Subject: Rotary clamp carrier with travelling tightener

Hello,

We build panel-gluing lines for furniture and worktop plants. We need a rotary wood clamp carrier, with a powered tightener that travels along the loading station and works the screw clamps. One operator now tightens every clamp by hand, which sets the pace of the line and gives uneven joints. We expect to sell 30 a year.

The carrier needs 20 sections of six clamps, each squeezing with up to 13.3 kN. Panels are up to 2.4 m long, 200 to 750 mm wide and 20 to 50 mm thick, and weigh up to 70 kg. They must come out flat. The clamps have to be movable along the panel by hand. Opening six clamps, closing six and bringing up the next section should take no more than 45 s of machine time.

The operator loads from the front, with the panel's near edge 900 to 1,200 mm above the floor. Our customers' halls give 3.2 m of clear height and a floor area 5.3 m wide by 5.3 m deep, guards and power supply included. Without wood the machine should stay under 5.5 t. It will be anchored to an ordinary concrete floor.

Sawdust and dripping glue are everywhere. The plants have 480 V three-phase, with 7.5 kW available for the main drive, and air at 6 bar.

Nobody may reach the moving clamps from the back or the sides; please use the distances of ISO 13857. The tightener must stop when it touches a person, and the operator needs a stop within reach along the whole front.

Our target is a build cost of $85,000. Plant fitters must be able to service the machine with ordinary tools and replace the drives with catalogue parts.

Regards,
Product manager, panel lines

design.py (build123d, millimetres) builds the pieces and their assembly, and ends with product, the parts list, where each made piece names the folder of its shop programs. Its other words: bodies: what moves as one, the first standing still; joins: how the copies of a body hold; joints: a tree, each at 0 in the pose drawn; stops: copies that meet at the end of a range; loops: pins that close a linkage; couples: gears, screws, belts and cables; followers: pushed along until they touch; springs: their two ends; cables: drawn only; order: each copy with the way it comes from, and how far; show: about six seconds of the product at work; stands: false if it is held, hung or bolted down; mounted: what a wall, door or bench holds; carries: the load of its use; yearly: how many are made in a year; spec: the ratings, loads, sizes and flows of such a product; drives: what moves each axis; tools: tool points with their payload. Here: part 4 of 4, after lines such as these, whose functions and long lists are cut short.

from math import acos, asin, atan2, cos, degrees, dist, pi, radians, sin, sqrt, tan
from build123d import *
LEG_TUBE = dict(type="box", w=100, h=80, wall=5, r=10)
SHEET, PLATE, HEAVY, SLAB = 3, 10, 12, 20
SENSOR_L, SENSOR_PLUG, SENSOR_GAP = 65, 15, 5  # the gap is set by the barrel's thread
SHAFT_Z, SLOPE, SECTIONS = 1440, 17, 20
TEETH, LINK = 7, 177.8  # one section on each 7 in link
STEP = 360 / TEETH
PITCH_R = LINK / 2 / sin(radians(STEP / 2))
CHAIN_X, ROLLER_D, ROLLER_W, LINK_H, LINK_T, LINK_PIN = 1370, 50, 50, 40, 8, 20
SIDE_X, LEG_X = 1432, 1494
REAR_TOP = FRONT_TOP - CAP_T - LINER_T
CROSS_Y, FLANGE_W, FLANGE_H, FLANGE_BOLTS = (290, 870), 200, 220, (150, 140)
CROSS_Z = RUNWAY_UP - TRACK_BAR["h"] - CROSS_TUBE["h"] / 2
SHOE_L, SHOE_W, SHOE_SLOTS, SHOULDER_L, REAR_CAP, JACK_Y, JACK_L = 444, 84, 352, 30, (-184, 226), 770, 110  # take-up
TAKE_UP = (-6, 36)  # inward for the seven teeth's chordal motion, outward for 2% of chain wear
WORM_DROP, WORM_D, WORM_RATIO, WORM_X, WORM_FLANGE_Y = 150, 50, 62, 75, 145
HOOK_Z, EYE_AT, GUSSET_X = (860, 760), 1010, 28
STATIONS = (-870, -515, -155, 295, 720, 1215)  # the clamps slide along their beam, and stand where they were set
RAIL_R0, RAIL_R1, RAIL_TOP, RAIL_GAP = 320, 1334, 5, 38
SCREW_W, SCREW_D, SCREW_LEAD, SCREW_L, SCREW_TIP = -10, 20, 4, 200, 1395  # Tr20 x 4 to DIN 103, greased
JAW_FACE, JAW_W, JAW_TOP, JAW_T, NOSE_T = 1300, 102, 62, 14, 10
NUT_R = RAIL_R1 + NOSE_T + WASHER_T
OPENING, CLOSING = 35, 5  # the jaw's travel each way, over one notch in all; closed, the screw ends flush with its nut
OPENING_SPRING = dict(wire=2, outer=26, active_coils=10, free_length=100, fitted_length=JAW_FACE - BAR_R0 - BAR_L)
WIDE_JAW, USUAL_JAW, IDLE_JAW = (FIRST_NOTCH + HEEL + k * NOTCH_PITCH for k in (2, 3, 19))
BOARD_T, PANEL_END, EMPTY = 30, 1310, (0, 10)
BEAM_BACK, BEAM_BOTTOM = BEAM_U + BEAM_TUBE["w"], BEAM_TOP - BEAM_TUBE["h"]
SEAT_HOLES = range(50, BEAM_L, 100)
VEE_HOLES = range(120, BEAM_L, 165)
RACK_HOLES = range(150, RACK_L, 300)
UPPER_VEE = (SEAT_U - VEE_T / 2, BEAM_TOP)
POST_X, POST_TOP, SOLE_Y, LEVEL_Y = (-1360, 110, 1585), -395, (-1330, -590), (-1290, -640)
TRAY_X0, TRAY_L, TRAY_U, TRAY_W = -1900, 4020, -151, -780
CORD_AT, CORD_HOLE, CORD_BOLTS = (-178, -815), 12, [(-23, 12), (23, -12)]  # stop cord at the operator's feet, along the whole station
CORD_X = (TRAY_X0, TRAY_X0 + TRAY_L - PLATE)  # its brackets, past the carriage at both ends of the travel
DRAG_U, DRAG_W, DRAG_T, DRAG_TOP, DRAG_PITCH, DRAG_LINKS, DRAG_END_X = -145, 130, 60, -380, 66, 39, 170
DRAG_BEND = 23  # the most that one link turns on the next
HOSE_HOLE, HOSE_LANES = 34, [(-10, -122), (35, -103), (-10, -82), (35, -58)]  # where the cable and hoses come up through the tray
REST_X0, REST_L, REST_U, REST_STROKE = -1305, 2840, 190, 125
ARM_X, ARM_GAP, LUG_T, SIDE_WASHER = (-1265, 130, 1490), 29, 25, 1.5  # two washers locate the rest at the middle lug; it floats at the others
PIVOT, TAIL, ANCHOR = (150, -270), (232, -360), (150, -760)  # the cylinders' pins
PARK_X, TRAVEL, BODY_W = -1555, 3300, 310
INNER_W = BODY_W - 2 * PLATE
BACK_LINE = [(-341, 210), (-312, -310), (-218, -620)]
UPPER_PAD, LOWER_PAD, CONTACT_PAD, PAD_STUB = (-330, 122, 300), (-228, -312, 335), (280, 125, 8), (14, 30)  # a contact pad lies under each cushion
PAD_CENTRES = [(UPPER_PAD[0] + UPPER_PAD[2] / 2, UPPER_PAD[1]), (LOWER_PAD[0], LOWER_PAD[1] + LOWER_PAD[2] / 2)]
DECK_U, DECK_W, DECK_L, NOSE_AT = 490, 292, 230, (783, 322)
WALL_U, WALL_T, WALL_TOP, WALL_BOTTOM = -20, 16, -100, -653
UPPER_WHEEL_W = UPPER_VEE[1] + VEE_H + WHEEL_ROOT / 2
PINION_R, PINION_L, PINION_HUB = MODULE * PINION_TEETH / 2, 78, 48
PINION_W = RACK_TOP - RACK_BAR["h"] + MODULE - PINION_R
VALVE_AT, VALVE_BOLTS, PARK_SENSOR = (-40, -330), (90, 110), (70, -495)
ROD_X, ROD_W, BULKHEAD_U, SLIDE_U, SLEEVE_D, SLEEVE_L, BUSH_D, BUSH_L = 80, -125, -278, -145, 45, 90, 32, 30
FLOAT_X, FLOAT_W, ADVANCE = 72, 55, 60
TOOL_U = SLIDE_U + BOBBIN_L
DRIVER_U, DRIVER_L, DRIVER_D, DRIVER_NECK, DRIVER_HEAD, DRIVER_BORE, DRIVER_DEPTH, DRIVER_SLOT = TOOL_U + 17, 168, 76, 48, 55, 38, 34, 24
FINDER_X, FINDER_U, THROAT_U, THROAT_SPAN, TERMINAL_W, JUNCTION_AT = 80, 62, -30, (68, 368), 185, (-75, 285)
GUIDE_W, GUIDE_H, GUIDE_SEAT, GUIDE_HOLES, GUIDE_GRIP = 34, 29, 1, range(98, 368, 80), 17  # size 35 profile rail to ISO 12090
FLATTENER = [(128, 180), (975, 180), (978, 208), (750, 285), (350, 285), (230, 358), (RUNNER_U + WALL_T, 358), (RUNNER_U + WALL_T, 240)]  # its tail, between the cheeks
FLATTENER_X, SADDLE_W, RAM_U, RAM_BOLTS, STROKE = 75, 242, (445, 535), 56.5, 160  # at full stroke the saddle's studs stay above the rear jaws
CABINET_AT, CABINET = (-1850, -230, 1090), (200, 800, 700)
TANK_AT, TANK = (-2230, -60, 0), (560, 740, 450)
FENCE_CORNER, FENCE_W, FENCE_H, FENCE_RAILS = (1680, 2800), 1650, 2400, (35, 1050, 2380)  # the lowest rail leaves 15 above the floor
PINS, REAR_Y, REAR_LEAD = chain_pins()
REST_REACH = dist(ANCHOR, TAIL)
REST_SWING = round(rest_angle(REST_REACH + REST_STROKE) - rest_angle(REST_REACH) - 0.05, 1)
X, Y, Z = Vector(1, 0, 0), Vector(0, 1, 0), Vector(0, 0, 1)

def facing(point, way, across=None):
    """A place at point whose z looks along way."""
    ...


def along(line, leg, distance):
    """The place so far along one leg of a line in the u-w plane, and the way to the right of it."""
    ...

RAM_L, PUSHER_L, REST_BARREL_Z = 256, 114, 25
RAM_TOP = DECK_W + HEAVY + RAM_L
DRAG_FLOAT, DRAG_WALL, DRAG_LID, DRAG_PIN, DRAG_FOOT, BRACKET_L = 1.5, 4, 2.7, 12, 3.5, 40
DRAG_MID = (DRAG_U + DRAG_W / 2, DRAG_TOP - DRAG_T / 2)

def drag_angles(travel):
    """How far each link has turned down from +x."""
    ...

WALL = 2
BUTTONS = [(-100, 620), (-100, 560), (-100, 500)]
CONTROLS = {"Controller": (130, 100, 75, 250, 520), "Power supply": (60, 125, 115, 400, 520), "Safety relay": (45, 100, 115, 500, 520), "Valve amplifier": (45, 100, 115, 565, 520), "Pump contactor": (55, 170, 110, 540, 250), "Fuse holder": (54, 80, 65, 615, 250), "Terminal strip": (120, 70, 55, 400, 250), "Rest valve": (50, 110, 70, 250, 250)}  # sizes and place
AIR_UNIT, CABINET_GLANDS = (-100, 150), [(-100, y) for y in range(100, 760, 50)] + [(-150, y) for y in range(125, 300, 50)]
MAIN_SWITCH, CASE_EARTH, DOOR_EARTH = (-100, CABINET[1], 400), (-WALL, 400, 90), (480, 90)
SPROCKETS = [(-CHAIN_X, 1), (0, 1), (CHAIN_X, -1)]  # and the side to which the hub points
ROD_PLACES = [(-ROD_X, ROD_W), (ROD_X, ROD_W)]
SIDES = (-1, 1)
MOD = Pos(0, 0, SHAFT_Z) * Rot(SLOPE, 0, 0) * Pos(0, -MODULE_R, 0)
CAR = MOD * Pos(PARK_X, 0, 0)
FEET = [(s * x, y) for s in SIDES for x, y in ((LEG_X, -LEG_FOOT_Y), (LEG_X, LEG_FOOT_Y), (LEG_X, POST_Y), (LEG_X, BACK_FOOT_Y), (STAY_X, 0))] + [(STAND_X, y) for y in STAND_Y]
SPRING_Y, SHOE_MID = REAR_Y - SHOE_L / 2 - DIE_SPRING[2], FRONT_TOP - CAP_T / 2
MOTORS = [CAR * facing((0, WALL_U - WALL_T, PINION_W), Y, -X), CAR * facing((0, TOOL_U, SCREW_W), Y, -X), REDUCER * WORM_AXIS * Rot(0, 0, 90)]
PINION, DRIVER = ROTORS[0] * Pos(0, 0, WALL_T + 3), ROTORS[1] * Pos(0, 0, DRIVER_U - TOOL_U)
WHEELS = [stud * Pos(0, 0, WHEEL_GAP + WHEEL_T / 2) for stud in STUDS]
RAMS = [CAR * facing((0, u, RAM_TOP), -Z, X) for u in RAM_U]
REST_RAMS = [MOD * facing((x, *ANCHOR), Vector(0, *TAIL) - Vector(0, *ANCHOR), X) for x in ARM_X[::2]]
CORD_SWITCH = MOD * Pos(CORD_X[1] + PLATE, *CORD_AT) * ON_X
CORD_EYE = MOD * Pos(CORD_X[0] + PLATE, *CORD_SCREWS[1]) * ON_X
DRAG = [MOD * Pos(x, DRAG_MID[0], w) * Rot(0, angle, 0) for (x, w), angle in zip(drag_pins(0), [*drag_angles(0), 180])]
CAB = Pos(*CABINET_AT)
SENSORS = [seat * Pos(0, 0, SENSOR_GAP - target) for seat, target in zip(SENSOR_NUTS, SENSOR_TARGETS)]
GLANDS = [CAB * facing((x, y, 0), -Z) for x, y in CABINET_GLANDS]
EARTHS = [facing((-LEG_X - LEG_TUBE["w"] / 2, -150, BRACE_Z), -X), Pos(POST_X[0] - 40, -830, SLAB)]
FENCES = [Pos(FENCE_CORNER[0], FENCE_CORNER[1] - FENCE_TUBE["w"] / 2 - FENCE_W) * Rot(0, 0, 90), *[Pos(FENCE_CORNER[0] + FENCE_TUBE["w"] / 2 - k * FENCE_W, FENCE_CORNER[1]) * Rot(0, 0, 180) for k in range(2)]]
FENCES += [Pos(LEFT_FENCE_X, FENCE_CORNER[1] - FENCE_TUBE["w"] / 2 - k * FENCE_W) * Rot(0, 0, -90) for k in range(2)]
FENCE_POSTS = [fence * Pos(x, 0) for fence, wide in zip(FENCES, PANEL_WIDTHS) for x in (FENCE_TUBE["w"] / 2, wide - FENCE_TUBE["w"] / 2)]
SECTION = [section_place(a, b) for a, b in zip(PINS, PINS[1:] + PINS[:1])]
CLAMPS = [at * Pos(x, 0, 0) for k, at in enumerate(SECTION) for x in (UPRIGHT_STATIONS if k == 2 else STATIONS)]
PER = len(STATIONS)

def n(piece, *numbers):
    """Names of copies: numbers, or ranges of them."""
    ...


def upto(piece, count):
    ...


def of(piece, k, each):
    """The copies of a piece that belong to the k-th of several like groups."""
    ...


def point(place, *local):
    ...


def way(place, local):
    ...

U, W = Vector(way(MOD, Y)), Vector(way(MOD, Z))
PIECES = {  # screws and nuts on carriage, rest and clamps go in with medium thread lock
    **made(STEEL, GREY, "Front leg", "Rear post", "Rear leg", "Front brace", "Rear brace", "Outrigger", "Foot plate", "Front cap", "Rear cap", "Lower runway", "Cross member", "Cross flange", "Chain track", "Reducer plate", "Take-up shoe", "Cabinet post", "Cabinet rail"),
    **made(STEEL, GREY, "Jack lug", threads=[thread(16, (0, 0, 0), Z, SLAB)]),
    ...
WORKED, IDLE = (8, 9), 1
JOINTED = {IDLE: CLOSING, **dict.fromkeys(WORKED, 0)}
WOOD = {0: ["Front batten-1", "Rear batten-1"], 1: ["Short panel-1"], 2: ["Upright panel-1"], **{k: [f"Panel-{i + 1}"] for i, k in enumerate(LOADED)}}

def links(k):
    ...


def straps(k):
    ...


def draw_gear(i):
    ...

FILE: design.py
def sections(*numbers):
    each = {"Section beam": 1, "Section bolt with thread lock": 6, "Beam stop screw": 2, "Clamp rail": 2 * PER, "Panel stop": 1, "Stop strap": 1, "Inner stop strap": 1, "Panel stop sleeve": 2, "Panel stop screw": 2}
    each |= dict.fromkeys(("Clamp hanger", "Clamp spacer", "Clamp set screw", "Front jaw", "Rear jaw", "Jaw spring", "Jaw spring screw", "Draw bar", "Draw bar stop", "Clamp screw", "Thrust washer", "Opening spring", "Clamp nut"), PER)
    apart = [name for i in JOINTED for name in (*draw_gear(i), f"Clamp nut-{i}")]
    return [name for k in numbers for name in [*links(k), *WOOD.get(k, []), *(name for piece, count in each.items() for name in of(piece, k, count))] if name not in apart]


def shaft_set(k):
    return [name for piece in ("Sprocket", "Sprocket hub", "Locking assembly") for name in of(piece, k, 3)] + of("Bearing inner ring", k, 2) + of("Bearing set screw", k, 2)


CARRIAGE = {"Cheek": 2, "Hood": 1, "Back door": 1, "Door screw": 6, "Roller wall": 1, "Bulkhead": 1, "Throat plate": 1, "Edge trim": 1, "Cylinder deck": 1, "Nose plate": 1, "Sensor arm": 1, "Side cover": 2, "Cover screw": 10, "Upper cushion": 2, "Lower cushion": 2, "Cushion stop switch": 4,
            "Wheel standoff": 2, "Wheel stud": 4, "Valve block": 1, "Valve screw": 4, "Air valve terminal": 1, "Terminal screw": 2, "Junction box": 1, "Junction box screw": 2, "Guide rail": 1, "Guide rail screw": len(GUIDE_HOLES), "Guide rod": 2, "Rod bolt": 2, "Return spring": 2, "Advance cylinder": 1, "Advance cylinder screw": 2, "Flattener cylinder": 2, "Deck screw": 8, "Hydraulic motor": 1, "Motor screw": 2}
BODIES = {
    "frame": [],
    "front shaft": ["Front shaft-1", "Worm wheel-1", "Shrink disc-1", *shaft_set(0), *sections(0, 1)],
    "index rotor": ["Worm-1", "Motor shaft-3"],
    "landing section": sections(2),
    "arriving section": sections(3),
    "upper run": sections(*range(4, 9)),
    "rising section": sections(9),
    "take-up": [*upto("Take-up shoe", 2), *n("Pillow block", 3, 4), *of("Bearing bolt", 1, 4), *of("Bearing washer", 1, 4)],
    "rear shaft": ["Rear shaft-1", *shaft_set(1), *sections(10, 11, 12)],
    "returning section": sections(13),
    "lower run": sections(*range(14, 19)),
    "leaving section": sections(19),
    **{f"nut {i}": [f"Clamp nut-{i}"] for i in JOINTED},
    **{f"draw bar {i}": draw_gear(i) for i in JOINTED},
    "rest": ["Rest bar-1", *upto("End arm", 4), *upto("Middle arm", 2), *upto("Pivot pin", 3), *upto("Clevis pin", 2), *upto("Pin washer", 5), *upto("Pin screw", 5)],  # the pins float in the arms
    **{f"rest cylinder {k}": [f"Rest cylinder-{k}"] for k in (1, 2)},
    **{f"rest rod {k}": [f"Rest piston rod-{k}"] for k in (1, 2)},
    "carriage": [*(name for piece, count in CARRIAGE.items() for name in upto(piece, count)), "Sensor tab-3", "Proximity sensor-2", "Clamp sensor-1", *n("Sensor nut", 2, 3), *n("Chain screw", 3, 4), "Cable chain bracket-1"],
    **{f"chain link {k}": [f"Cable chain link-{k}"] for k in range(1, DRAG_LINKS + 1)},
    "pinion": ["Pinion-1", "Motor shaft-1", "Key set screw-1"],
    **{f"wheel {k}": [f"Vee wheel-{k}"] for k in range(1, 5)},
    "tool slide": ["Tool slide-1", "Motor plate-1", "Hydraulic motor-2", "Advance piston rod-1", "Piston rod screw-1", *n("Motor screw", 3, 4), *upto("Slide sleeve", 2), *upto("Slide bush", 4), *upto("Floating mount", 4), *upto("Mount screw", 4), *upto("Motor plate screw", 4)],
    "tool": ["Nut driver-1", "Motor shaft-2", "Key set screw-2"],
    "flattener": ["Saddle-1", "Flattener head-1", "Guide block-1", *upto("Guide block screw", 4), *upto("Rod coupling", 2), *upto("Flattener bar", 2), *upto("Flattener piston rod", 2), *upto("Saddle nut", 2)],
}


def join(kind, first, *others):
    return [[first, other, kind] for other in others]


def weld(first, *others):
    return join("weld", first, *others)


JOINS = []  # welds are MIG fillets
for k, s in enumerate((1, 2)):
    legs, feet = of("Front leg", k, 2), of("Foot plate", k, 5)
    uprights = [*legs, f"Rear post-{s}", f"Rear leg-{s}"]
    JOINS += weld(f"Side plate-{s}", *uprights, f"Side doubler-{s}", f"Lower runway-{s}", f"Jack lug-{s}")
    JOINS += [[a, b, "weld"] for a, b in zip([*uprights, f"Outrigger-{s}"], feet)]
    JOINS += weld(f"Front cap-{s}", *legs) + weld(f"Front brace-{s}", *legs, f"Outrigger-{s}") + weld(f"Rear cap-{s}", *uprights[2:]) + weld(f"Rear brace-{s}", *uprights[2:])
    JOINS += weld(f"Sensor tab-{s}", legs[0]) + weld(f"Cross member-{s}", *n("Cross flange", s, s + 2), *upto("Chain track", 6)) + weld(f"Cabinet post-{s}", f"Foot plate-{10 + s}", "Cabinet rail-1")
    JOINS += weld(f"Cheek-{s}", "Hood-1", "Roller wall-1", "Bulkhead-1", "Throat plate-1", "Cylinder deck-1", "Nose plate-1") + weld("Roller wall-1", f"Wheel standoff-{s}")
    JOINS += weld("Tool slide-1", f"Slide sleeve-{s}") + join("press", f"Slide sleeve-{s}", *n("Slide bush", s, s + 2)) + weld(f"Flattener bar-{s}", "Saddle-1", "Flattener head-1")
    JOINS += [j for pad, foam in zip(of("Cushion stop switch", k, 2), ("Upper", "Lower")) for j in join("glue", pad, f"Side cover-{s}", f"{foam} cushion-{s}")] + weld(f"Anchor pin-{s}", f"Module post-{2 * s - 1}")
JOINS += weld("Reducer plate-1", *upto("Front leg", 2)) + weld("Stick hook-1", "Front leg-3") + weld("Stick hook-2", "Rear post-2") + weld("Sensor arm-1", "Roller wall-1", "Sensor tab-3")
JOINS += weld("Front beam-1", "Keel-1", "Park flag-1") + weld("Rest bar-1", *upto("End arm", 4), *upto("Middle arm", 2))
JOINS += weld("Chain tray-1", *upto("Cord bracket", 2)) + weld("Earth stud-1", "Front brace-1") + weld("Earth stud-2", "Sole plate-1") + join("snap", "Chain tray-1", *upto("Grommet", 4)) + join("snap", "Throat plate-1", "Edge trim-1")
JOINS += join("clamp", "Cabinet-1", *(f"{name}-1" for name in CONTROLS)) + [j for k in range(2) for j in join("crimp", f"Cabinet post-{k + 1}", *of("Rivet nut", k, 2))]
JOINS += [j for k in range(1, 7) for j in weld(f"Sprocket hub-{k}", f"Sprocket-{k}") + join("press", f"Locking assembly-{k}", f"Sprocket hub-{k}", "Front shaft-1" if k < 4 else "Rear shaft-1")]
JOINS += join("press", "Worm wheel-1", "Shrink disc-1", "Front shaft-1") + join("press", "Reducer housing-1", "Torque arm bush-1")
for k in range(1, 4):
    JOINS += weld(f"Module post-{k}", "Front beam-1", f"Sole plate-{k}", f"Tray gusset-{k}", f"Post gusset-{k}") + weld(f"Sole plate-{k}", f"Tray gusset-{k}", f"Post gusset-{k}") + weld("Chain tray-1", f"Tray gusset-{k}")
    JOINS += weld("Front beam-1", f"Pivot lug-{k}") + join("press", f"Pivot lug-{k}", f"Pivot bush-{k}")
FENCE_FILL = [(of("Fence rail", k, 3), [f"Lower mesh-{k + 1}", f"Upper mesh-{k + 1}"]) for k in range(len(FENCES) - 1)] + [(upto("Short fence rail", 3), ["Narrow mesh-1"])]
for k, (rails, meshes) in enumerate(FENCE_FILL):
    JOINS += [j for post in of("Fence post", k, 2) for j in weld(post, post.replace("post", "foot"), *rails, *meshes)]
for k in range(SECTIONS):
    JOINS += [j for strap in straps(k) for j in weld(strap, *of("Clamp rail", PER * k + PER - 1, 2))]
for i in range(1, len(CLAMPS) + 1):
    rails = of("Clamp rail", i - 1, 2)
    JOINS += weld(f"Clamp spacer-{i}", *rails) + weld(f"Front jaw-{i}", *rails) + weld(f"Clamp hanger-{i}", *rails)
    JOINS += weld(f"Draw bar-{i}", f"Clamp screw-{i}")


def joint(name, kind, on, moves, at, axis, **more):
    return {"name": name, "type": kind, "on": on, "moves": moves, "at": list(at), "axis": list(axis), **more}


def pin(k):
    return [CHAIN_X, *PINS[k]]


def landing(index):
    """How far the third section has turned on its front pin: its rear rollers run level on the tracks until the pockets take them, at the top."""
    def lift(turn):
        lean = min(SLOPE + 90 - 2 * STEP + turn, STEP / 2)
        return degrees(asin((PITCH_R - PITCH_R * cos(radians(lean + STEP / 2))) / LINK)) - lean

    return lift(index) - lift(0)


def drag_bends(travel):
    """How far each hinge of the cable chain is bent."""
    angles = drag_angles(travel)
    return [b - a for a, b in zip([0, *angles], angles)]


PARKED_BENDS, DRAG_BODIES = drag_bends(0), ["carriage", *(f"chain link {k}" for k in range(1, DRAG_LINKS + 1))]
BACK_OFF = -2  # the carrier lifts the clamps off the rest before that swings out
JOINTS = [
    joint("traverse", "slide", "frame", "carriage", point(CAR, 0, UPPER_VEE[0], UPPER_WHEEL_W), X, range=[0, TRAVEL]),
    joint("advance", "slide", "carriage", "tool slide", point(CAR, 0, SLIDE_U, ROD_W), U, range=[0, ADVANCE]),
    joint("spin", "hinge", "tool slide", "tool", point(MOTORS[1]), U),
    joint("flatten", "slide", "carriage", "flattener", point(RAMS[0], 0, 0, RAM_L), -W, range=[0, STROKE]),
    joint("rest", "hinge", "frame", "rest", point(MOD, ARM_X[1], *PIVOT), X, range=[0, REST_SWING], after={"index": BACK_OFF}),
    joint("index", "hinge", "frame", "front shaft", (0, 0, SHAFT_Z), X, range=[BACK_OFF, STEP]),  # it turns without end, both ways; after one step each section has the next one's place
    joint("index rotor", "hinge", "frame", "index rotor", point(MOTORS[2]), Y),
    joint("pinion", "hinge", "carriage", "pinion", point(MOTORS[0]), U),
    *[joint(f"wheel {k + 1}", "hinge", "carriage", f"wheel {k + 1}", point(wheel), U) for k, wheel in enumerate(WHEELS)],
    joint("take-up", "slide", "frame", "take-up", (LEG_X, REAR_Y, REAR_TOP), Y, range=list(TAKE_UP)),
    joint("rear shaft", "hinge", "take-up", "rear shaft", (0, REAR_Y, SHAFT_Z), X),
    joint("landing pin", "hinge", "front shaft", "landing section", pin(2), X, range=[landing(STEP), landing(BACK_OFF)], holds_by="load"),
    joint("arriving pin", "hinge", "landing section", "arriving section", pin(3), X),
    joint("leaving pin", "hinge", "front shaft", "leaving section", pin(0), X),
    joint("rising pin", "hinge", "rear shaft", "rising section", pin(10), X),
    joint("returning pin", "hinge", "rear shaft", "returning section", pin(13), X),
    joint("upper run", "slide", "frame", "upper run", pin(6), -Y, range=[-10, LINK + 5]),
    joint("lower run", "slide", "frame", "lower run", pin(16), Y, range=[-10, LINK + 5]),
    *[joint(f"rest cylinder {k + 1}", "hinge", "frame", f"rest cylinder {k + 1}", point(ram), X) for k, ram in enumerate(REST_RAMS)],
    *[joint(f"rest rod {k + 1}", "slide", f"rest cylinder {k + 1}", f"rest rod {k + 1}", point(ram, 0, 0, 250), way(ram, Z), range=[0, REST_STROKE]) for k, ram in enumerate(REST_RAMS)],
    *[joint(f"draw bar {i}", "slide", "front shaft", f"draw bar {i}", point(CLAMPS[i - 1], 0, -JAW_FACE, SCREW_W), way(CLAMPS[i - 1], Y), range=[-closing, OPENING]) for i, closing in JOINTED.items()],
    *[joint(f"nut {i}", "screw", f"draw bar {i}", f"nut {i}", point(CLAMPS[i - 1], 0, -NUT_R, SCREW_W), way(CLAMPS[i - 1], Y), pitch=SCREW_LEAD, range=[-360 * OPENING / SCREW_LEAD, 360 * closing / SCREW_LEAD]) for i, closing in JOINTED.items()],
    *[joint(link, "hinge", before, link, point(at), U, range=[-1 - bend, DRAG_BEND - bend], holds_by="load") for before, link, at, bend in zip(DRAG_BODIES, DRAG_BODIES[1:], DRAG, PARKED_BENDS)],  # the links are limp and only roll with the carriage
]
LOOPS = [
    *[{"between": [a, b], "at": pin(k), "axis": list(X)} for a, b, k in (("arriving section", "upper run", 4), ("rising section", "upper run", 9), ("returning section", "lower run", 14), ("leaving section", "lower run", 19))],
    *[{"between": [f"rest rod {k + 1}", "rest"], "at": point(ram, 0, 0, REST_REACH), "axis": list(X)} for k, ram in enumerate(REST_RAMS)],
    {"between": [DRAG_BODIES[-1], "frame"], "at": point(DRAG[-1]), "axis": list(U)},
]
COUPLES = [
    {"follows": "index rotor", "drive": "index", "ratio": WORM_RATIO, "between": ["Worm-1", "Worm wheel-1"], "unit": True},
    {"follows": "pinion", "drive": "traverse", "ratio": -degrees(1 / PINION_R), "between": ["Pinion-1", "Rack-1"]},
    *[{"follows": f"wheel {k}", "drive": "traverse", "friction": True, "between": [f"Vee wheel-{k}", f"Vee rail-{(k + 1) // 2}"]} for k in range(1, 5)],
]
FOLLOWERS = [{"joint": f"draw bar {i}", "between": [f"Clamp nut-{i}", f"Thrust washer-{i}"], "toward": 1} for i in JOINTED]  # the opening spring keeps the nut on its washer
END_STOPS = [{"joint": f"draw bar {i}", "at": at, "between": [f"Draw bar-{i}", f"Draw bar stop-{i}"]} for i, at in [(IDLE, -CLOSING), *((i, OPENING) for i in JOINTED)]]
SPRINGS = [
    *[{"copy": f"Return spring-{k + 1}", "from": ["carriage", point(CAR, x, WALL_U - WALL_T, w)], "to": ["tool slide", point(CAR, x, SLIDE_U, w)]} for k, (x, w) in enumerate(ROD_PLACES)],
    *[{"copy": f"Take-up spring-{k + 1}", "from": ["frame", [s * LEG_X, SPRING_Y, SHOE_MID]], "to": ["take-up", [s * LEG_X, REAR_Y - SHOE_L / 2, SHOE_MID]]} for k, s in enumerate(SIDES)],
    *[{"copy": f"Opening spring-{i}", "from": ["front shaft", point(CLAMPS[i - 1], 0, -JAW_FACE, SCREW_W)], "to": [f"draw bar {i}", point(CLAMPS[i - 1], 0, OPENING_SPRING["fitted_length"] - JAW_FACE, SCREW_W)]} for i in JOINTED],
]
DRIVES = [
    {"joint": "traverse", "by": ["Hydraulic motor-1", "Motor shaft-1"], "rated": 1500, "peak": 2600, "speed": 500},  # the amplifier limits it, for the cushions' sake
    {"joint": "advance", "by": ["Advance cylinder-1", "Advance piston rod-1"], "rated": 450, "peak": 480, "speed": 200},
    {"joint": "spin", "by": ["Hydraulic motor-2", "Motor shaft-2"], "rated": 80, "peak": 110, "speed": 3000},  # the reducing valve sets the stall: 55 N m gives 13.3 kN
    {"joint": "flatten", "by": ["Flattener cylinder-1", "Flattener piston rod-1"], "rated": 3400, "peak": 3700, "speed": 500},  # the pair of cylinders as one drive
    {"joint": "rest", "by": ["Rest cylinder-1", "Rest piston rod-1"], "rated": 190, "peak": 230, "speed": 120},  # the pair of cylinders as one drive
    {"joint": "index", "by": ["Hydraulic motor-3", "Motor shaft-3"], "rated": 2300, "peak": 3100, "speed": 35, "brake": True},
]


def on(body, place=Location()):
    """Gives the points of a cable on a body, in the coordinates of a place."""
    return lambda x, y, z, heading: [body, point(place, x, y, z), way(place, heading)]


def cable(d, finish, *through):
    return {"d": d, "finish": finish, "through": list(through)}


room, module, car, slide, cab = on("frame"), on("frame", MOD), on("carriage", CAR), on("tool slide", CAR), on("frame", CAB)
HOSE, TUBE, POWER, SIGNAL, EARTH = "black rubber", "#2a62c8 plastic", "black rubber", "dark grey rubber", "#8aa820 plastic"
NODE_U, NODE_W, BLOCK_U = THROAT_U - WALL_T - 42, TERMINAL_W - 42, WALL_U - WALL_T - 23
BLOCK_X, BLOCK_W, VALVE_TOP, HOSE_Y = *VALVE_AT, TANK[2] + 90, -672
CONNECTOR_U, JUNCTION_U, WINDOW_U = WALL_U - WALL_T - 110, THROAT_U - WALL_T - 50, THROAT_U - WALL_T / 2
JUNCTION_X, JUNCTION_W = JUNCTION_AT
STUB_X = BODY_W / 2 + SHEET - PAD_STUB[1]
SWITCH_X, SWITCH_Y, SWITCH_Z = MAIN_SWITCH[0], MAIN_SWITCH[1] - 50, MAIN_SWITCH[2]


def terminal(name, across, end, leaving=True):
    """A terminal on the upper (end 1) or lower (end -1) side of a unit in the cabinet."""
    _, high, deep, y, z = CONTROLS[name]
    return cab(-WALL - deep + 40, y + across, z + end * high / 2, Z * end * (1 if leaving else -1))


def gland(k, heading=-Z):
    return [cab(*CABINET_GLANDS[k], z, heading) for z in ((30, -40) if heading.Z < 0 else (-40, 30))]


def from_controller(k, across):
    """From the controller's lower terminals, in front of the lower rail, out through a gland."""
    return [terminal("Controller", across, -1), cab(-135, (250 + CABINET_GLANDS[k][1]) / 2, 260, -Z), *gland(k)]


def stud(place):
    """Onto the nut of an earth stud."""
    return on("frame", place)(0, 0, 16, -Z)


def plug(k, body="frame"):
    return on(body, SENSORS[k])(0, 0, SENSOR_L + SENSOR_PLUG, -Z)


def to_carriage(rank, d):
    """Along the floor behind the posts, up through the tray into the cable chain's anchor, and through the chain into the carriage."""
    x, lane = HOSE_LANES[rank]
    y, across = HOSE_Y - 24 * rank, lane - DRAG_MID[0]
    floor = [room(-1750, y, SLAB + d, X), room(POST_X[0], y, SLAB + d / 2 + 1, X), room(-700 - 30 * rank, y, d / 2, X), room(-330 - 30 * rank, -1080, d / 2, -Y), module(x - 40, lane, TRAY_W - 75, X + 2 * Z), module(x, lane, TRAY_W - 3, X + 1.6 * Z)]
    links = [on(body, at)(DRAG_PITCH / 2, across, 0, -X) for body, at in zip(DRAG_BODIES[1:], DRAG)]
    return [*floor, on("frame", DRAG[-1])(BRACKET_L, across, 0, -X), *links[::-1], car(INNER_W / 2, lane, DRAG_MID[1], -X)]


def from_pump(k, rank):
    x, y = TANK_AT[0] + 145 + 50 * (k % 2), TANK_AT[1] - 315
    return [room(x, y, VALVE_TOP - 45, -Y), room(x, y - 130 - 28 * rank, 300, -Z), room(x + 130, HOSE_Y - 24 * rank, 40, X)]


def behind_posts(rank, x):
    """From under the cabinet, along the back of the module's posts."""
    u, w = BEAM_BACK + LEG_TUBE["h"] + 12 + 10 * rank, ANCHOR[1] - 20
    return [room(-1880 + 12 * rank, -330, 600, -Z), room(-1700, -800 - 12 * rank, 200, Vector(1, -1, 0)), module(-1480, u, w, X), module(x, u, w, X)]


def to_rest(k, rank, height, out):
    """Onto a rest cylinder: so far up it, and so far out from its axis."""
    ram = on(f"rest cylinder {k + 1}", REST_RAMS[k])
    return [*behind_posts(rank, ARM_X[2 * k] - 90), ram(-45, 95, height, Z + X), ram(0, out, height, -Y)]


def motor_port(k, body, z):
    return on(body, MOTORS[k])(0, 66, z, -Y)


def to_tool(side, z):
    """From the manifold under the slide, up beside it, and in an arch, which follows the stroke, down onto a port of the tool motor."""
    start, lane, rise, port = Vector(BLOCK_X + side * 25, BLOCK_U), Vector(side * 118, -260), Vector(side * 125, -300), Vector(0, TOOL_U + z)
    under, arch = (start + lane) / 2, (rise + port) / 2
    return [car(start.X, start.Y, BLOCK_W + 65, Z), car(under.X, under.Y, -185, (lane - start).normalized()), car(lane.X, lane.Y, -100, Z), car(rise.X, rise.Y, 70, Z), car(arch.X, arch.Y, 145, (port - rise).normalized()), motor_port(1, "tool slide", z)]


# Supply rails:
#   480 V three-phase with earth, 16 A, from the mains: main switch, fuses, then motor starter with the pump motor (7.5 kW, 11 A), and power supply.
#   Earth, from the terminal strip: cabinet, door, carrier frame and rail module by their studs; the pump motor and tank by their cable.
#   24 V, 10 A, from the power supply: controller, safety relay, sensors, encoders; switched by the safety relay: starter coil, dump valve, air valves and valve amplifier.
#   Valve amplifier, set by the controller's analogue outputs: the index valve by its own cable; the traverse and tool valves by the carriage's control cable and junction box.
#   Oil, 80 bar, 50 L/min, from the power unit: index motor from its own valve; pressure and return hoses to the carriage's manifold, and from there to the travel and tool motors.
#   Air, 6 bar, from the service unit: rest valve to both rest cylinders; one hose to the carriage's valve terminal, and from there to the flattener and advance cylinders.
# The stop button, the stop cord and, by two pairs of their own from the junction box, the four contact pads in series open the safety relay.
# Without current the air valves spring back and vent the pressing side: a stop takes the force off flattener and tool.
# To the controller go: index encoder, index sensor, the light barrier that counts the sections, the air pressure switch and the rest's reed switches; to the bus node, the carriage's encoders, sensors and reed switches.
# The index runs past its back-off only with air pressure, the rest out and the carriage parked; carriage and flattener move only with the rest home.
CABLES = [
    cable(13, POWER, room(-1950, 1200, 7, -Y), room(-1950, 860, 7, -Y), room(-1950, 520, 700, Z), *gland(13, Z), cab(SWITCH_X, SWITCH_Y, SWITCH_Z - 35, Z)),
    cable(9, POWER, cab(SWITCH_X, SWITCH_Y, SWITCH_Z + 35, Z), cab(-70, 690, 490, -Y), terminal("Fuse holder", 0, 1, False)),
    cable(9, POWER, terminal("Fuse holder", 0, -1), cab(-70, 640, 160, -X), cab(-140, 600, 280, Z), cab(-118, 560, 395, X), terminal("Pump contactor", 20, 1, False)),
    cable(6, EARTH, cab(SWITCH_X, SWITCH_Y - 15, SWITCH_Z - 35, -Z), cab(-60, 660, 110, -Y), cab(-30, 500, 120, -Y), terminal("Terminal strip", 52, -1, False)),
    cable(6, EARTH, terminal("Terminal strip", 28, -1), cab(-55, 415, 125, -Z), stud(CAB * facing(CASE_EARTH, -X))),
    cable(6, EARTH, terminal("Terminal strip", 40, -1), cab(-70, 470, 70, -X), stud(CAB * facing((-CABINET[0], *DOOR_EARTH), X))),
    cable(6, EARTH, terminal("Terminal strip", 16, -1), cab(-80, 520, 130, Y), *gland(11), room(-1880, 300, 700, -Z - Y), room(-1700, -150, 520, X - Y), stud(EARTHS[0])),
    cable(6, EARTH, on("frame", EARTHS[0])(0, 0, 16, Z), room(-1640, -330, 200, -Z - Y), room(-1600, -760, 70, X - Y), room(-1450, -830, 80, X), stud(EARTHS[1])),
    cable(5, SIGNAL, terminal("Terminal strip", -45, 1), terminal("Controller", 45, -1, False)),
    cable(5, SIGNAL, terminal("Terminal strip", 45, 1), terminal("Safety relay", -18, -1, False)),
    cable(13, POWER, terminal("Pump contactor", -12, -1), cab(-100, 620, 100, Y), *gland(12), room(-2060, 160, 900, -Y), room(-2150, -290, 760, -X), room(-2290, -185, 710, Y)),
    cable(7, POWER, terminal("Pump contactor", -12, 1), terminal("Power supply", 15, -1, False)),
    cable(5, SIGNAL, terminal("Power supply", -15, 1), terminal("Controller", 50, 1, False)),
    cable(5, SIGNAL, terminal("Power supply", 15, 1), terminal("Safety relay", -10, 1, False)),
    cable(5, SIGNAL, terminal("Safety relay", 10, -1), terminal("Pump contactor", 4, 1, False)),
    cable(5, SIGNAL, terminal("Safety relay", -10, -1), cab(-130, 400, 410, -Y), terminal("Controller", 58, -1, False)),
    cable(5, SIGNAL, terminal("Controller", -58, -1), terminal("Rest valve", -10, 1, False)),
    cable(5, SIGNAL, cab(BUTTONS[0][0], 42, BUTTONS[0][1], Y), cab(-90, 420, 660, Y), terminal("Safety relay", 10, 1, False)),
    *[cable(5, SIGNAL, cab(x, 42, z, Y), cab(x, 140, z + 60, Y + Z), terminal("Controller", -50 + 15 * k, 1, False)) for k, (x, z) in enumerate(BUTTONS[1:])],
    cable(6, SIGNAL, terminal("Safety relay", 0, -1), cab(-140, 330, 350, -Y), cab(-140, 60, 60, -Z), *gland(0), cab(-100, -20, -70, -Y), cab(-78, -65, 120, Z)),
    cable(5, SIGNAL, terminal("Controller", 30, 1), cab(-110, 420, 620, Y), terminal("Valve amplifier", 10, 1, False)),
    cable(5, SIGNAL, terminal("Safety relay", 18, 1), terminal("Valve amplifier", -12, 1, False)),
    cable(7, SIGNAL, terminal("Valve amplifier", -8, -1), cab(-80, 470, 390, -Y), terminal("Terminal strip", 20, 1, False)),
    cable(6, SIGNAL, *from_controller(14, -50), cab(-150, -20, -70, -Y), cab(-122, -65, 120, Z)),
    # stop cord
    cable(3, "red plastic", on("frame", CORD_EYE)(0, 0, 37, Z), *[module(x, *CORD_AT, X) for x in (*(post + GUSSET_X for post in POST_X), CORD_X[1] + PLATE)]),
    cable(6, SIGNAL, terminal("Safety relay", 18, -1), cab(-160, 400, 300, -Y - Z), *gland(17), *behind_posts(6, CORD_X[1] + 92), module(CORD_X[1] + 232, 0, CORD_AT[1] - 20, -Y), on("frame", CORD_SWITCH)(0, 0, 120, -Z)),
    # power unit and index drive
    cable(7, SIGNAL, terminal("Valve amplifier", 14, -1), cab(-150, 480, 330, -Z - Y), *gland(5), room(-2060, -120, 750, -Z - Y), room(-2060, -210, VALVE_TOP, -Z)),
    *[cable(19, HOSE, room(-2035 - 50 * k, -320, VALVE_TOP, Z), room(-1900, -380, 800 + 40 * k, X + Z), room(-1670, -290 + 30 * k, 1050, Z), motor_port(2, "frame", z)) for k, z in enumerate((-81, -51))],
    cable(6, SIGNAL, *from_controller(6, -25), room(-1900, -150, 950, -Y), room(-1760, -380, 1200, Z), on("frame", MOTORS[2])(0, 0, -160, Z)),
    cable(6, SIGNAL, *from_controller(7, -10), room(-1800, 200, 1000, X), room(-1620, 230, 1300, Z), room(-1570, 210, 1500, -Y + X), plug(0)),
    cable(6, SIGNAL, *from_controller(9, 5), room(-1780, 100, 900, X - Y), plug(3)),
    cable(6, SIGNAL, *from_controller(10, 20), room(-1800, 330, 1000, X), room(-1560, CROSS_Y[0], CROSS_Z, X), room(-SIDE_X, CROSS_Y[0], CROSS_Z, X), room(SIDE_X, CROSS_Y[0], CROSS_Z, X), room(1530, CROSS_Y[0], CROSS_Z - 50, -Z + X), room(1570, -100, 1100, -Y - Z), plug(4)),
    # air
    cable(12, TUBE, room(-2600, -480, 6, X), room(-2250, -480, 6, X), room(-2080, -460, 500, Z), room(-2040, -300, 1170, Z), cab(-135, -65, AIR_UNIT[1], X)),
    cable(8, TUBE, cab(AIR_UNIT[0], 12, AIR_UNIT[1], Y), cab(-70, 150, 330, Z + Y), terminal("Rest valve", 10, 1, False)),
    *[cable(8, TUBE, terminal("Rest valve", 12 * rank - 18, -1), *gland(1 + rank), *to_rest(rank // 2, rank, (35, 255)[rank % 2], 44)) for rank in range(4)],
    *[cable(6, SIGNAL, *from_controller(15 + k, -40 + 7 * k), *to_rest(k, 4 + k, 145, 28)) for k in range(2)],
    # through the cable chain
    cable(19, HOSE, *from_pump(0, 3), *to_carriage(3, 19), car(BLOCK_X + 55, BLOCK_U, BLOCK_W - 45, -X)),
    cable(19, HOSE, *from_pump(1, 2), *to_carriage(2, 19), car(BLOCK_X + 55, BLOCK_U, BLOCK_W - 15, -X)),
    cable(12, TUBE, cab(-65, -65, AIR_UNIT[1], X), room(-1850, -330, 1100, -Z), room(-1880, -600, 300, -Z), *to_carriage(1, 12), car(95, -103, -350, Z), car(131, -103, -190, Z), car(131, -103, 40, Z), car(65, NODE_U + 13, NODE_W + 2, Z)),
    cable(11, SIGNAL, terminal("Terminal strip", -20, -1), cab(-75, 440, 140, Y - X), *gland(8), room(-1930, 0, 850, -Y), room(-1905, -380, 650, -Z), room(-1900, -590, 250, -Z), *to_carriage(0, 11), car(98, -122, -350, Z), car(131, -122, -190, Z), car(131, -122, 30, Z), car(100, -150, 200, Z - X), car(JUNCTION_X + 45, JUNCTION_U, JUNCTION_W, Y)),
    # in the carriage
    cable(7, SIGNAL, car(-45, NODE_U + 10, JUNCTION_W - 35, -Z), car(-45, NODE_U + 10, TERMINAL_W + 42, -Z)),
    *[cable(14, HOSE, car(BLOCK_X + x, BLOCK_U, BLOCK_W - 65, -Z), motor_port(0, "carriage", z)) for x, z in ((25, -51), (-20, -81))],
    *[cable(19, HOSE, *to_tool(s, z)) for s, z in zip(SIDES, (-81, -51))],  # compact 1/2 in hose like the main lines: the tool takes the pump's whole flow
    *[cable(8, TUBE, car(5 + 20 * (2 * k + j), NODE_U, TERMINAL_W + 40, Z), car(102 + 10 * k, WINDOW_U, 335 - 11 * (2 * k + j), Y), car(100 + 10 * k + 5 * j, 300, 330 + 10 * j, Y), car(100 + 10 * k, u - 45, w, Y + Z * j), car(51, u, w, -X))
      for k, u in enumerate(RAM_U) for j, w in enumerate((DECK_W + HEAVY + 10, RAM_TOP - 10))],
    *[cable(6, TUBE, car(5 + 20 * k, NODE_U - 10, TERMINAL_W, -Y), car(-60, -170 + 10 * k, TERMINAL_W, -X), car(-135, -172 + 10 * k, 60, -Z), car(-135, -172 + 10 * k, -170, -Z), car(-66, (u - 170) / 2, -235, X), car(0, u, ROD_W - 35.5, Z))
      for k, u in enumerate((BULKHEAD_U + 10, BULKHEAD_U + PUSHER_L - 10))],
    *[cable(5, SIGNAL, car(-128, -60 - 8 * k, JUNCTION_W - 35, -Z) if k < 2 else car(-70 + 8 * k, NODE_U + 20, NODE_W, -Z), car(-131, -60 - 8 * k, 40, -Z), car(-131, -60 - 8 * k, -200, -Z), *rest) for k, rest in enumerate((
        *[[car(-131, CONNECTOR_U, BLOCK_W + w + 55, -Z), car(BLOCK_X - 28, CONNECTOR_U, BLOCK_W + w, X)] for w in (23, -23)],
        [car(-125, -85, -430, -Z), car(0, -130, PARK_SENSOR[1] + 20, X), plug(1, "carriage")],
        [car(-131, -120, -480, -Z), car(-80, -183, PINION_W + 10, X), car(-25, -183, PINION_W, X)],
        [car(-70, -215, -195, X), car(-13, -215, ROD_W - 14, Z + X)]))],
    cable(5, SIGNAL, car(-35, NODE_U + 20, NODE_W, -Z), car(60, -62, 100, X), car(120, -58, 50, -Z), car(104, -24, -4, Y - X), plug(2, "carriage")),
    cable(5, SIGNAL, car(-45, NODE_U - 18, TERMINAL_W - 20, -Y), car(0, TOOL_U - 148, 110, -Z), slide(0, TOOL_U - 148, SCREW_W + 25, -Z)),
    *[cable(5, SIGNAL, car(JUNCTION_X + 10 * s, JUNCTION_U, JUNCTION_W, -Y), car(s * 70, -190, 215, X * s - Z), car(s * STUB_X, *PAD_CENTRES[0], X * s)) for s in SIDES],
    *[cable(5, SIGNAL, car(JUNCTION_X + 25 * s, JUNCTION_U, JUNCTION_W - 12, -Y), car(s * 90, -228, 165, X * s - Z), car(s * 134, -228, 50, -Z), car(s * 134, PAD_CENTRES[1][0], PAD_CENTRES[1][1] + PAD_STUB[0] / 2, -Z)) for s in SIDES],
    *[cable(4, SIGNAL, car(-25, NODE_U - 18, TERMINAL_W + 20 + 10 * k, -Y), car(70, -120 - 8 * k, 265, X + Z), car(124, WINDOW_U, 325 + 10 * k, Y), car(126, 330, 345, Y), car(34.5, u, 420, Z - X)) for k, u in enumerate(RAM_U)],
]


def put(names, side=Z, travel=80, **more):
    return {"put": [names] if isinstance(names, str) else names, "from": list(side), "travel": travel, **more}


def led(names, *moves):
    """Comes in by several straight moves, given from its place outward."""
    return {"put": [names] if isinstance(names, str) else names, "path": [list(move) for move in moves]}


def group(name, steps, side, travel):
    """Steps done aside, and the way by which their result comes in."""
    return [{"group": name, "steps": steps}, put(f"@{name}", side, travel)]


def both(piece, count, side, travel=80):
    """The first half of the copies from -side, the rest from +side."""
    return [put(of(piece, k, count // 2), side * s, travel) for k, s in enumerate(SIDES)]


def side_frame(k):
    i, out, feet = k + 1, X * SIDES[k], of("Foot plate", k, 5)
    extras = [put(["Reducer plate-1", "Earth stud-1"], out), put("Sensor tab-1", -Y)] if k == 0 else [put(upto("Stick hook", 2), out), put("Sensor tab-2", -Y)]
    return [put(f"Side plate-{i}"), put([*of("Front leg", k, 2), f"Rear post-{i}", f"Rear leg-{i}", f"Jack lug-{i}", f"Side doubler-{i}"], out, 150), put([f"Front cap-{i}", f"Rear cap-{i}", f"Front brace-{i}", f"Rear brace-{i}"], out, 150),
            put(f"Outrigger-{i}", out, 200), put(feet, -Z, 30), put(f"Lower runway-{i}", -out), *extras]


def shaft_steps(k):
    steps = [put(("Front shaft-1", "Rear shaft-1")[k])]
    for j, side, travel in ((2, X, 1700), (1, -X, 500), (3, X, 400)):
        i = 3 * k + j
        hub = X * SPROCKETS[j - 1][1]
        steps += group(f"sprocket {i}", [put(f"Sprocket hub-{i}"), put(f"Sprocket-{i}", -hub, 40), put(f"Locking assembly-{i}", hub, 50)], side, travel)
    return steps + [put([f"Pillow block-{2 * k + j + 1}", f"Bearing inner ring-{2 * k + j + 1}"], X * s, 300) for j, s in enumerate(SIDES)] + [put(of("Bearing set screw", k, 2), Z, 30)]


def section_steps(k):
    """The front jaws are welded on last, and the clamps painted with their screws masked; the boards are laid in at the station"""
    out, up = -Vector(way(SECTION[k], Y)), Vector(way(SECTION[k], Z))
    six = lambda piece: of(piece, k, PER)
    bars = [put(six("Draw bar")), put(six("Clamp screw"), -up, 30), led(six("Rear jaw"), up * 15, -out * 300), put(six("Jaw spring"), -up, 20), put(six("Jaw spring screw"), -up, 20), put(six("Opening spring"), out, 160)]
    noses = [put(six("Front jaw")), put(six("Thrust washer"), X), put(six("Clamp nut"), X)]
    clamps = [put(six("Clamp spacer")), put(of("Clamp rail", k, 2 * PER), up), put(six("Clamp hanger"), -out, 30), *group(f"draw bars {k + 1}", bars, out, 1100), put(six("Draw bar stop"), -up, 45), *group(f"front jaws {k + 1}", noses, out, 110)]
    steps = [put(f"Section beam-{k + 1}"), *group(f"clamps {k + 1}", clamps, X, 2700), put(six("Clamp set screw"), out, 70), put(of("Beam stop screw", k, 2), out, 20), put(straps(k), -up), put(f"Panel stop-{k + 1}", X), put(of("Panel stop sleeve", k, 2), X, 30), put(of("Panel stop screw", k, 2), X, 40)]
    return [*group(f"section {k + 1}", steps + ([put(WOOD[k], -X, 2600)] if k in WOOD else []), out, 1250), put(of("Section bolt with thread lock", 2 * k, 3), out, 1250), led(of("Section bolt with thread lock", 2 * k + 1, 3), out * 60, up * 65, out * 1250)]


def fence_steps(k):
    out, (rails, meshes) = -Vector(way(FENCES[k], Y)), FENCE_FILL[k]
    return group(f"fence {k + 1}", [put(of("Fence post", k, 2)), put(rails, out), put(of("Fence foot", k, 2), -Z), *[put(name, out) for name in meshes]], *((Z, FENCE_H) if FENCES[k] is FENCES[-1] else (out, 200)))


def motor(k):
    return [f"Hydraulic motor-{k}", f"Motor shaft-{k}"]


MODULE_STEPS = [
    put("Front beam-1"), put("Keel-1", -W), put("Park flag-1", -U), put(upto("Pivot lug", 3) + upto("Module post", 3), U, 120), put(upto("Sole plate", 3), -Z), put(upto("Tray gusset", 3) + upto("Post gusset", 3), X), put("Chain tray-1", W), put(upto("Cord bracket", 2), -W), put("Earth stud-2", Z, 30),
    put(["Stop cord switch-1", "Cord eye-1"], X, 30), put(upto("Cord switch screw", 2), X, 130),
    put("Anchor pin-1", X), put("Anchor pin-2", -X), put(upto("Pivot bush", 3), X, 40), put(upto("Levelling nut", 6), Z, 25), led(upto("Levelling screw", 6), Z * 45, X * -120, Y * -900),
    put("Rail seat-1", W), put(upto("Seat screw", len(SEAT_HOLES)), W, 40), *both("Vee rail", 2, U, 10), *both("Rail screw", 2 * len(VEE_HOLES), U, 40), put("Rack-1", -U), put(upto("Rack screw", len(RACK_HOLES)), -U, 60),
    *[put([f"Rest cylinder-{k}", f"Rest piston rod-{k}"], X * s, 60) for k, s in ((1, 1), (2, -1))],
    *group("rest", [put("Rest bar-1"), put(upto("End arm", 4) + upto("Middle arm", 2), -W)], U, 250), put(upto("Pivot washer", 2), U, 90), put(upto("Pivot pin", 3), -X, 60),
    put(upto("Clevis pin", 2), -X, 60), put(upto("Pin washer", 6), X, 20), put(upto("Pin screw", 6), X, 30), put("Pin washer-7", -X, 20), put("Pin screw-7", -X, 30),
]
SLIDE_STEPS = [
    put("Tool slide-1"), put(upto("Slide sleeve", 2), -U, 40), put(n("Slide bush", 1, 2), U, 40), put(n("Slide bush", 3, 4), -U, 40), put(["Advance cylinder-1", "Advance piston rod-1"], -U), put("Piston rod screw-1", U, 30),
    put(upto("Floating mount", 4), U), put(upto("Mount screw", 4), -U, 30),
    *group("tool head", [put("Motor plate-1"), put(motor(2), -U), put(n("Motor screw", 3, 4), -U, 30)], U, 200), put(upto("Motor plate screw", 4), U, 30),
]

CARRIAGE_STEPS = [
    put("Cheek-1"), *group("roller wall", [put("Roller wall-1"), put(upto("Wheel standoff", 2), U), put("Sensor arm-1", U), put("Sensor tab-3", U)], X, 320),
    put(["Hood-1", "Bulkhead-1", "Throat plate-1", "Cylinder deck-1", "Nose plate-1"], X, 320), put("Cheek-2", X),
    *[put([f"Wheel stud-{k}", f"Vee wheel-{k}"], U, 60) for k in range(1, 5)],
    put("Guide rail-1", U, 40), put(upto("Guide rail screw", len(GUIDE_HOLES)), U, 45), led("Guide block-1", -W * 305, U * 200),
    put("Edge trim-1", U, 30), put("Valve block-1", -U, 320), led("Junction box-1", -W * 150, -U * 350), led(upto("Junction box screw", 2), U * 40, -W * 200, U * 200),
    led("Air valve terminal-1", -U * 20, -W * 60, -U * 300), put(upto("Valve screw", 4) + upto("Terminal screw", 2), -U, 60), put(["Proximity sensor-2", "Clamp sensor-1"], -U, 50), put(n("Sensor nut", 2, 3), -U, 60),
    {"group": "tool slide", "steps": SLIDE_STEPS}, led("@tool slide", W * 66, -U * 450), put(upto("Advance cylinder screw", 2), -U, 30), put("Nut driver-1", U, 200), led("Key set screw-2", Vector(way(DRIVER, X)) * 30, U * 300),
    led(upto("Return spring", 2), -W * 60, -U * 350), put(upto("Guide rod", 2), -U, 300), put(upto("Rod bolt", 2), U, 40),
    *[put([f"Flattener cylinder-{k}", f"Flattener piston rod-{k}"], W, 200) for k in (1, 2)], put(upto("Deck screw", 8), -W, 30), put(upto("Rod coupling", 2), -W, 35),
    *group("flattener", [put("Saddle-1"), *both("Flattener bar", 2, X), put("Flattener head-1", -U)], -W, 150), led(upto("Guide block screw", 4), U * 50, -W * 220, U * 1000), put(upto("Saddle nut", 2), -W, 30),
    *[step for k, s in zip((1, 2), SIDES) for step in group(f"cover {k}", [put(f"Side cover-{k}"), put(of("Cushion stop switch", k - 1, 2), X * s), put([f"Upper cushion-{k}", f"Lower cushion-{k}"], X * s)], X * s, 80)], *both("Cover screw", 10, X, 20),
]
DRIVE_STEPS = [
    *group("travel drive", [put(motor(1)), put("Pinion-1", U), put("Key set screw-1", way(PINION, X), 20)], -U, 320), put(n("Motor screw", 1, 2), -U, 300),
    put("Back door-1", -U), put(upto("Door screw", 4), way(CAR, along(BACK_LINE, 0, 0)[1]), 20), put(n("Door screw", 5, 6), way(CAR, along(BACK_LINE, 1, 0)[1]), 20),
]
CABINET_STEPS = [
    put(upto("Cabinet post", 2)), put("Cabinet rail-1"), put(n("Foot plate", 11, 12), -Z), put(upto("Rivet nut", 4), -X, 20), put("Cabinet-1", -X), put(upto("Cabinet screw", 4), -X, 20), put([f"{name}-1" for name in (*CONTROLS, "Main switch")], -X, 220), put("Switch handle-1", Y, 20),
    put(upto("Cable gland", len(GLANDS)), -Z, 20), led(upto("Gland nut", len(GLANDS)), Z * 40, X * -150),
    put(["Emergency stop button-1", *upto("Push button", 2), "Air service unit-1"], -Y), led(upto("Panel nut", 4), Y * 50, X * -150), put("Cabinet door-1", -X), put(upto("Cabinet door screw", 4), -X, 20),
]
ORDER = [
    *group("left frame", side_frame(0), Z, 100),
    *group("cross frame", [put(upto("Cross member", 2)), *both("Cross flange", 4, X), put(upto("Chain track", 6))], X, 200),
    *group("right frame", side_frame(1), X, 200), *both("Frame bolt", 16, X, 30),
    *group("front shaft", shaft_steps(0), -Y, 450), put(upto("Shoe liner", 2)), put(upto("Take-up shoe", 2)), *group("rear shaft", shaft_steps(1), Y, 600), put(upto("Bearing washer", 8) + upto("Shoe washer", 4), Z, 60), put(upto("Bearing bolt", 8), Z, 60), put(upto("Shoulder screw", 4), Z, 50),
    put(upto("Take-up spring", 2), -Y, 25), put(upto("Spring seat", 2), -Y, 12), put(upto("Jack nut", 2), -Y, 20), put(upto("Jack screw", 2), -Y, 75),
    *group("reducer", [put(["Reducer housing-1", "Worm wheel-1", "Worm-1"]), put("Torque arm bush-1", X, 50), put("Shrink disc-1", -X, 50)], -X, 240), put("Reducer bolt-1", -X, 70), put(motor(3), -Y), put(n("Motor screw", 5, 6), -Y, 30),
    led("Proximity sensor-1", X * -85, Z * 250), put("Light barrier-1", -X, 120), put(n("Sensor nut", 1, 4), -X, 60), put("Light barrier-2", X, 70), put("Sensor nut-5", X, 40),
    *[{"put": [name for k in range(odd, SECTIONS, 2) for name in links(k)], "in_place": "threaded"} for odd in (0, 1)],
    *[step for k in range(SECTIONS) for step in section_steps(k)],
    *group("rail module", MODULE_STEPS, X, 4000), *group("carriage", CARRIAGE_STEPS, -X, 500), *DRIVE_STEPS,
    *[step for k, s in zip((1, 2), SIDES) for step in group(f"end stop {k}", [put(f"End stop-{k}"), put(f"End buffer-{k}", X * -s), put(f"Buffer screw-{k}", X * s, 35)], X * s, 60)],
    *both("Stop screw", 6, X, 40), put(upto("Grommet", 4), W, 30),
    led("Cable chain bracket-1", X * 20, -U * 250), led(n("Chain screw", 3, 4), X * 20, -U * 250), put("Cable chain anchor-1", W, 60), put(n("Chain screw", 1, 2), W, 60), led(upto("Chain nut", 2), -W * 40, -U * 250),
    *[{"put": n("Cable chain link", range(first, DRAG_LINKS + 1, 2)), "in_place": "threaded"} for first in (1, 2)],  # it comes snapped together and is laid in whole
    *group("cabinet", CABINET_STEPS, -X, 300), put("Hydraulic power unit-1", -X, 300),
    *[step for k in range(len(FENCES)) for step in fence_steps(k)],
]


def roll(start, end):
    """The carriage's run at full speed, with the cable chain rolling after it."""
    count = round((end - start) / 24)
    places = [start + (end - start) * k / count for k in range(1, count + 1)]
    return [{"move": {"traverse": x, **{link: bend - parked for link, bend, parked in zip(DRAG_BODIES[1:], drag_bends(x), PARKED_BENDS)}}, "seconds": 0.05, "steady": True} for x in places]


def turn(start, end, seconds):
    """The carrier's turn, with the third section settling into its pockets."""
    count = max(round(abs(end - start) / 2), 1)
    angles = [start + (end - start) * k / count for k in range(1, count + 1)]
    return [{"move": {"index": angle, "landing pin": landing(angle)}, "seconds": seconds / count, "steady": True} for angle in angles]


CLAMP_FORCE = 13300
STOPS = [STATIONS[i - PER - 1] - PARK_X for i in WORKED]
SHOW = [
    *turn(0, BACK_OFF, 0.3),
    {"move": {"rest": REST_SWING}, "seconds": 0.8},
    *turn(BACK_OFF, STEP + BACK_OFF, 2.2),
    {"move": {"rest": 0}, "seconds": 0.8},
    *turn(STEP + BACK_OFF, STEP, 0.2),
]
for i, start, end in zip(WORKED, [0, *STOPS], STOPS):
    SHOW += [
        *roll(start, end),
        {"move": {"flatten": FLATTENER[0][1] - RAIL_TOP - BOARD_T, "advance": ADVANCE}, "seconds": 0.5},
        {"move": {"spin": -720, f"nut {i}": -720}, "seconds": 0.25, "steady": True},
        {"move": {"spin": 0, f"nut {i}": 0}, "seconds": 0.25, "steady": True},
        {"move": {"flatten": 0, "advance": 0}, "seconds": 0.45},
    ]

product = {
    "name": "Rotary wood clamp carrier with travelling tightener robot",
    "yearly": 30,
    "pieces": PIECES,
    "bodies": BODIES,
    "joins": JOINS,
    "joints": JOINTS,
    "stops": END_STOPS,
    "loops": LOOPS,
    "couples": COUPLES,
    "followers": FOLLOWERS,
    "springs": SPRINGS,
    "drives": DRIVES,
    "tools": [{"on": "Nut driver-1", "at": point(DRIVER, 0, 0, DRIVER_L), "payload_kg": 0}, {"on": f"Clamp rail-{PER + 1}", "at": point(SECTION[0], 0, -(JAW_FACE + WIDE_JAW) / 2, RAIL_TOP), "payload_kg": 70}],  # the driver lifts nothing; a section carries its panel
    "cables": CABLES,
    "order": ORDER,
    "show": SHOW,
    "carries": [{"on": upto("Clamp rail", 2 * PER), "newtons": 700}],  # the heaviest panel, in the station
    "stands": False,
    "mounted": [*upto("Foot plate", len(FEET)), *upto("Sole plate", 3), *upto("Fence foot", len(FENCE_POSTS)), "Hydraulic power unit-1"],  # anchored to the floor; the power unit only stands on it
    "spec": {
        "grams": 4550000,
        "volts": 480,
        "watts": 7500,
        "work": [{"drive": f"nut {WORKED[0]}", "by": "motor", "out": f"draw bar {WORKED[0]}", "travel": OPENING, "newtons": CLAMP_FORCE, "rated": 80000}],
    },
}
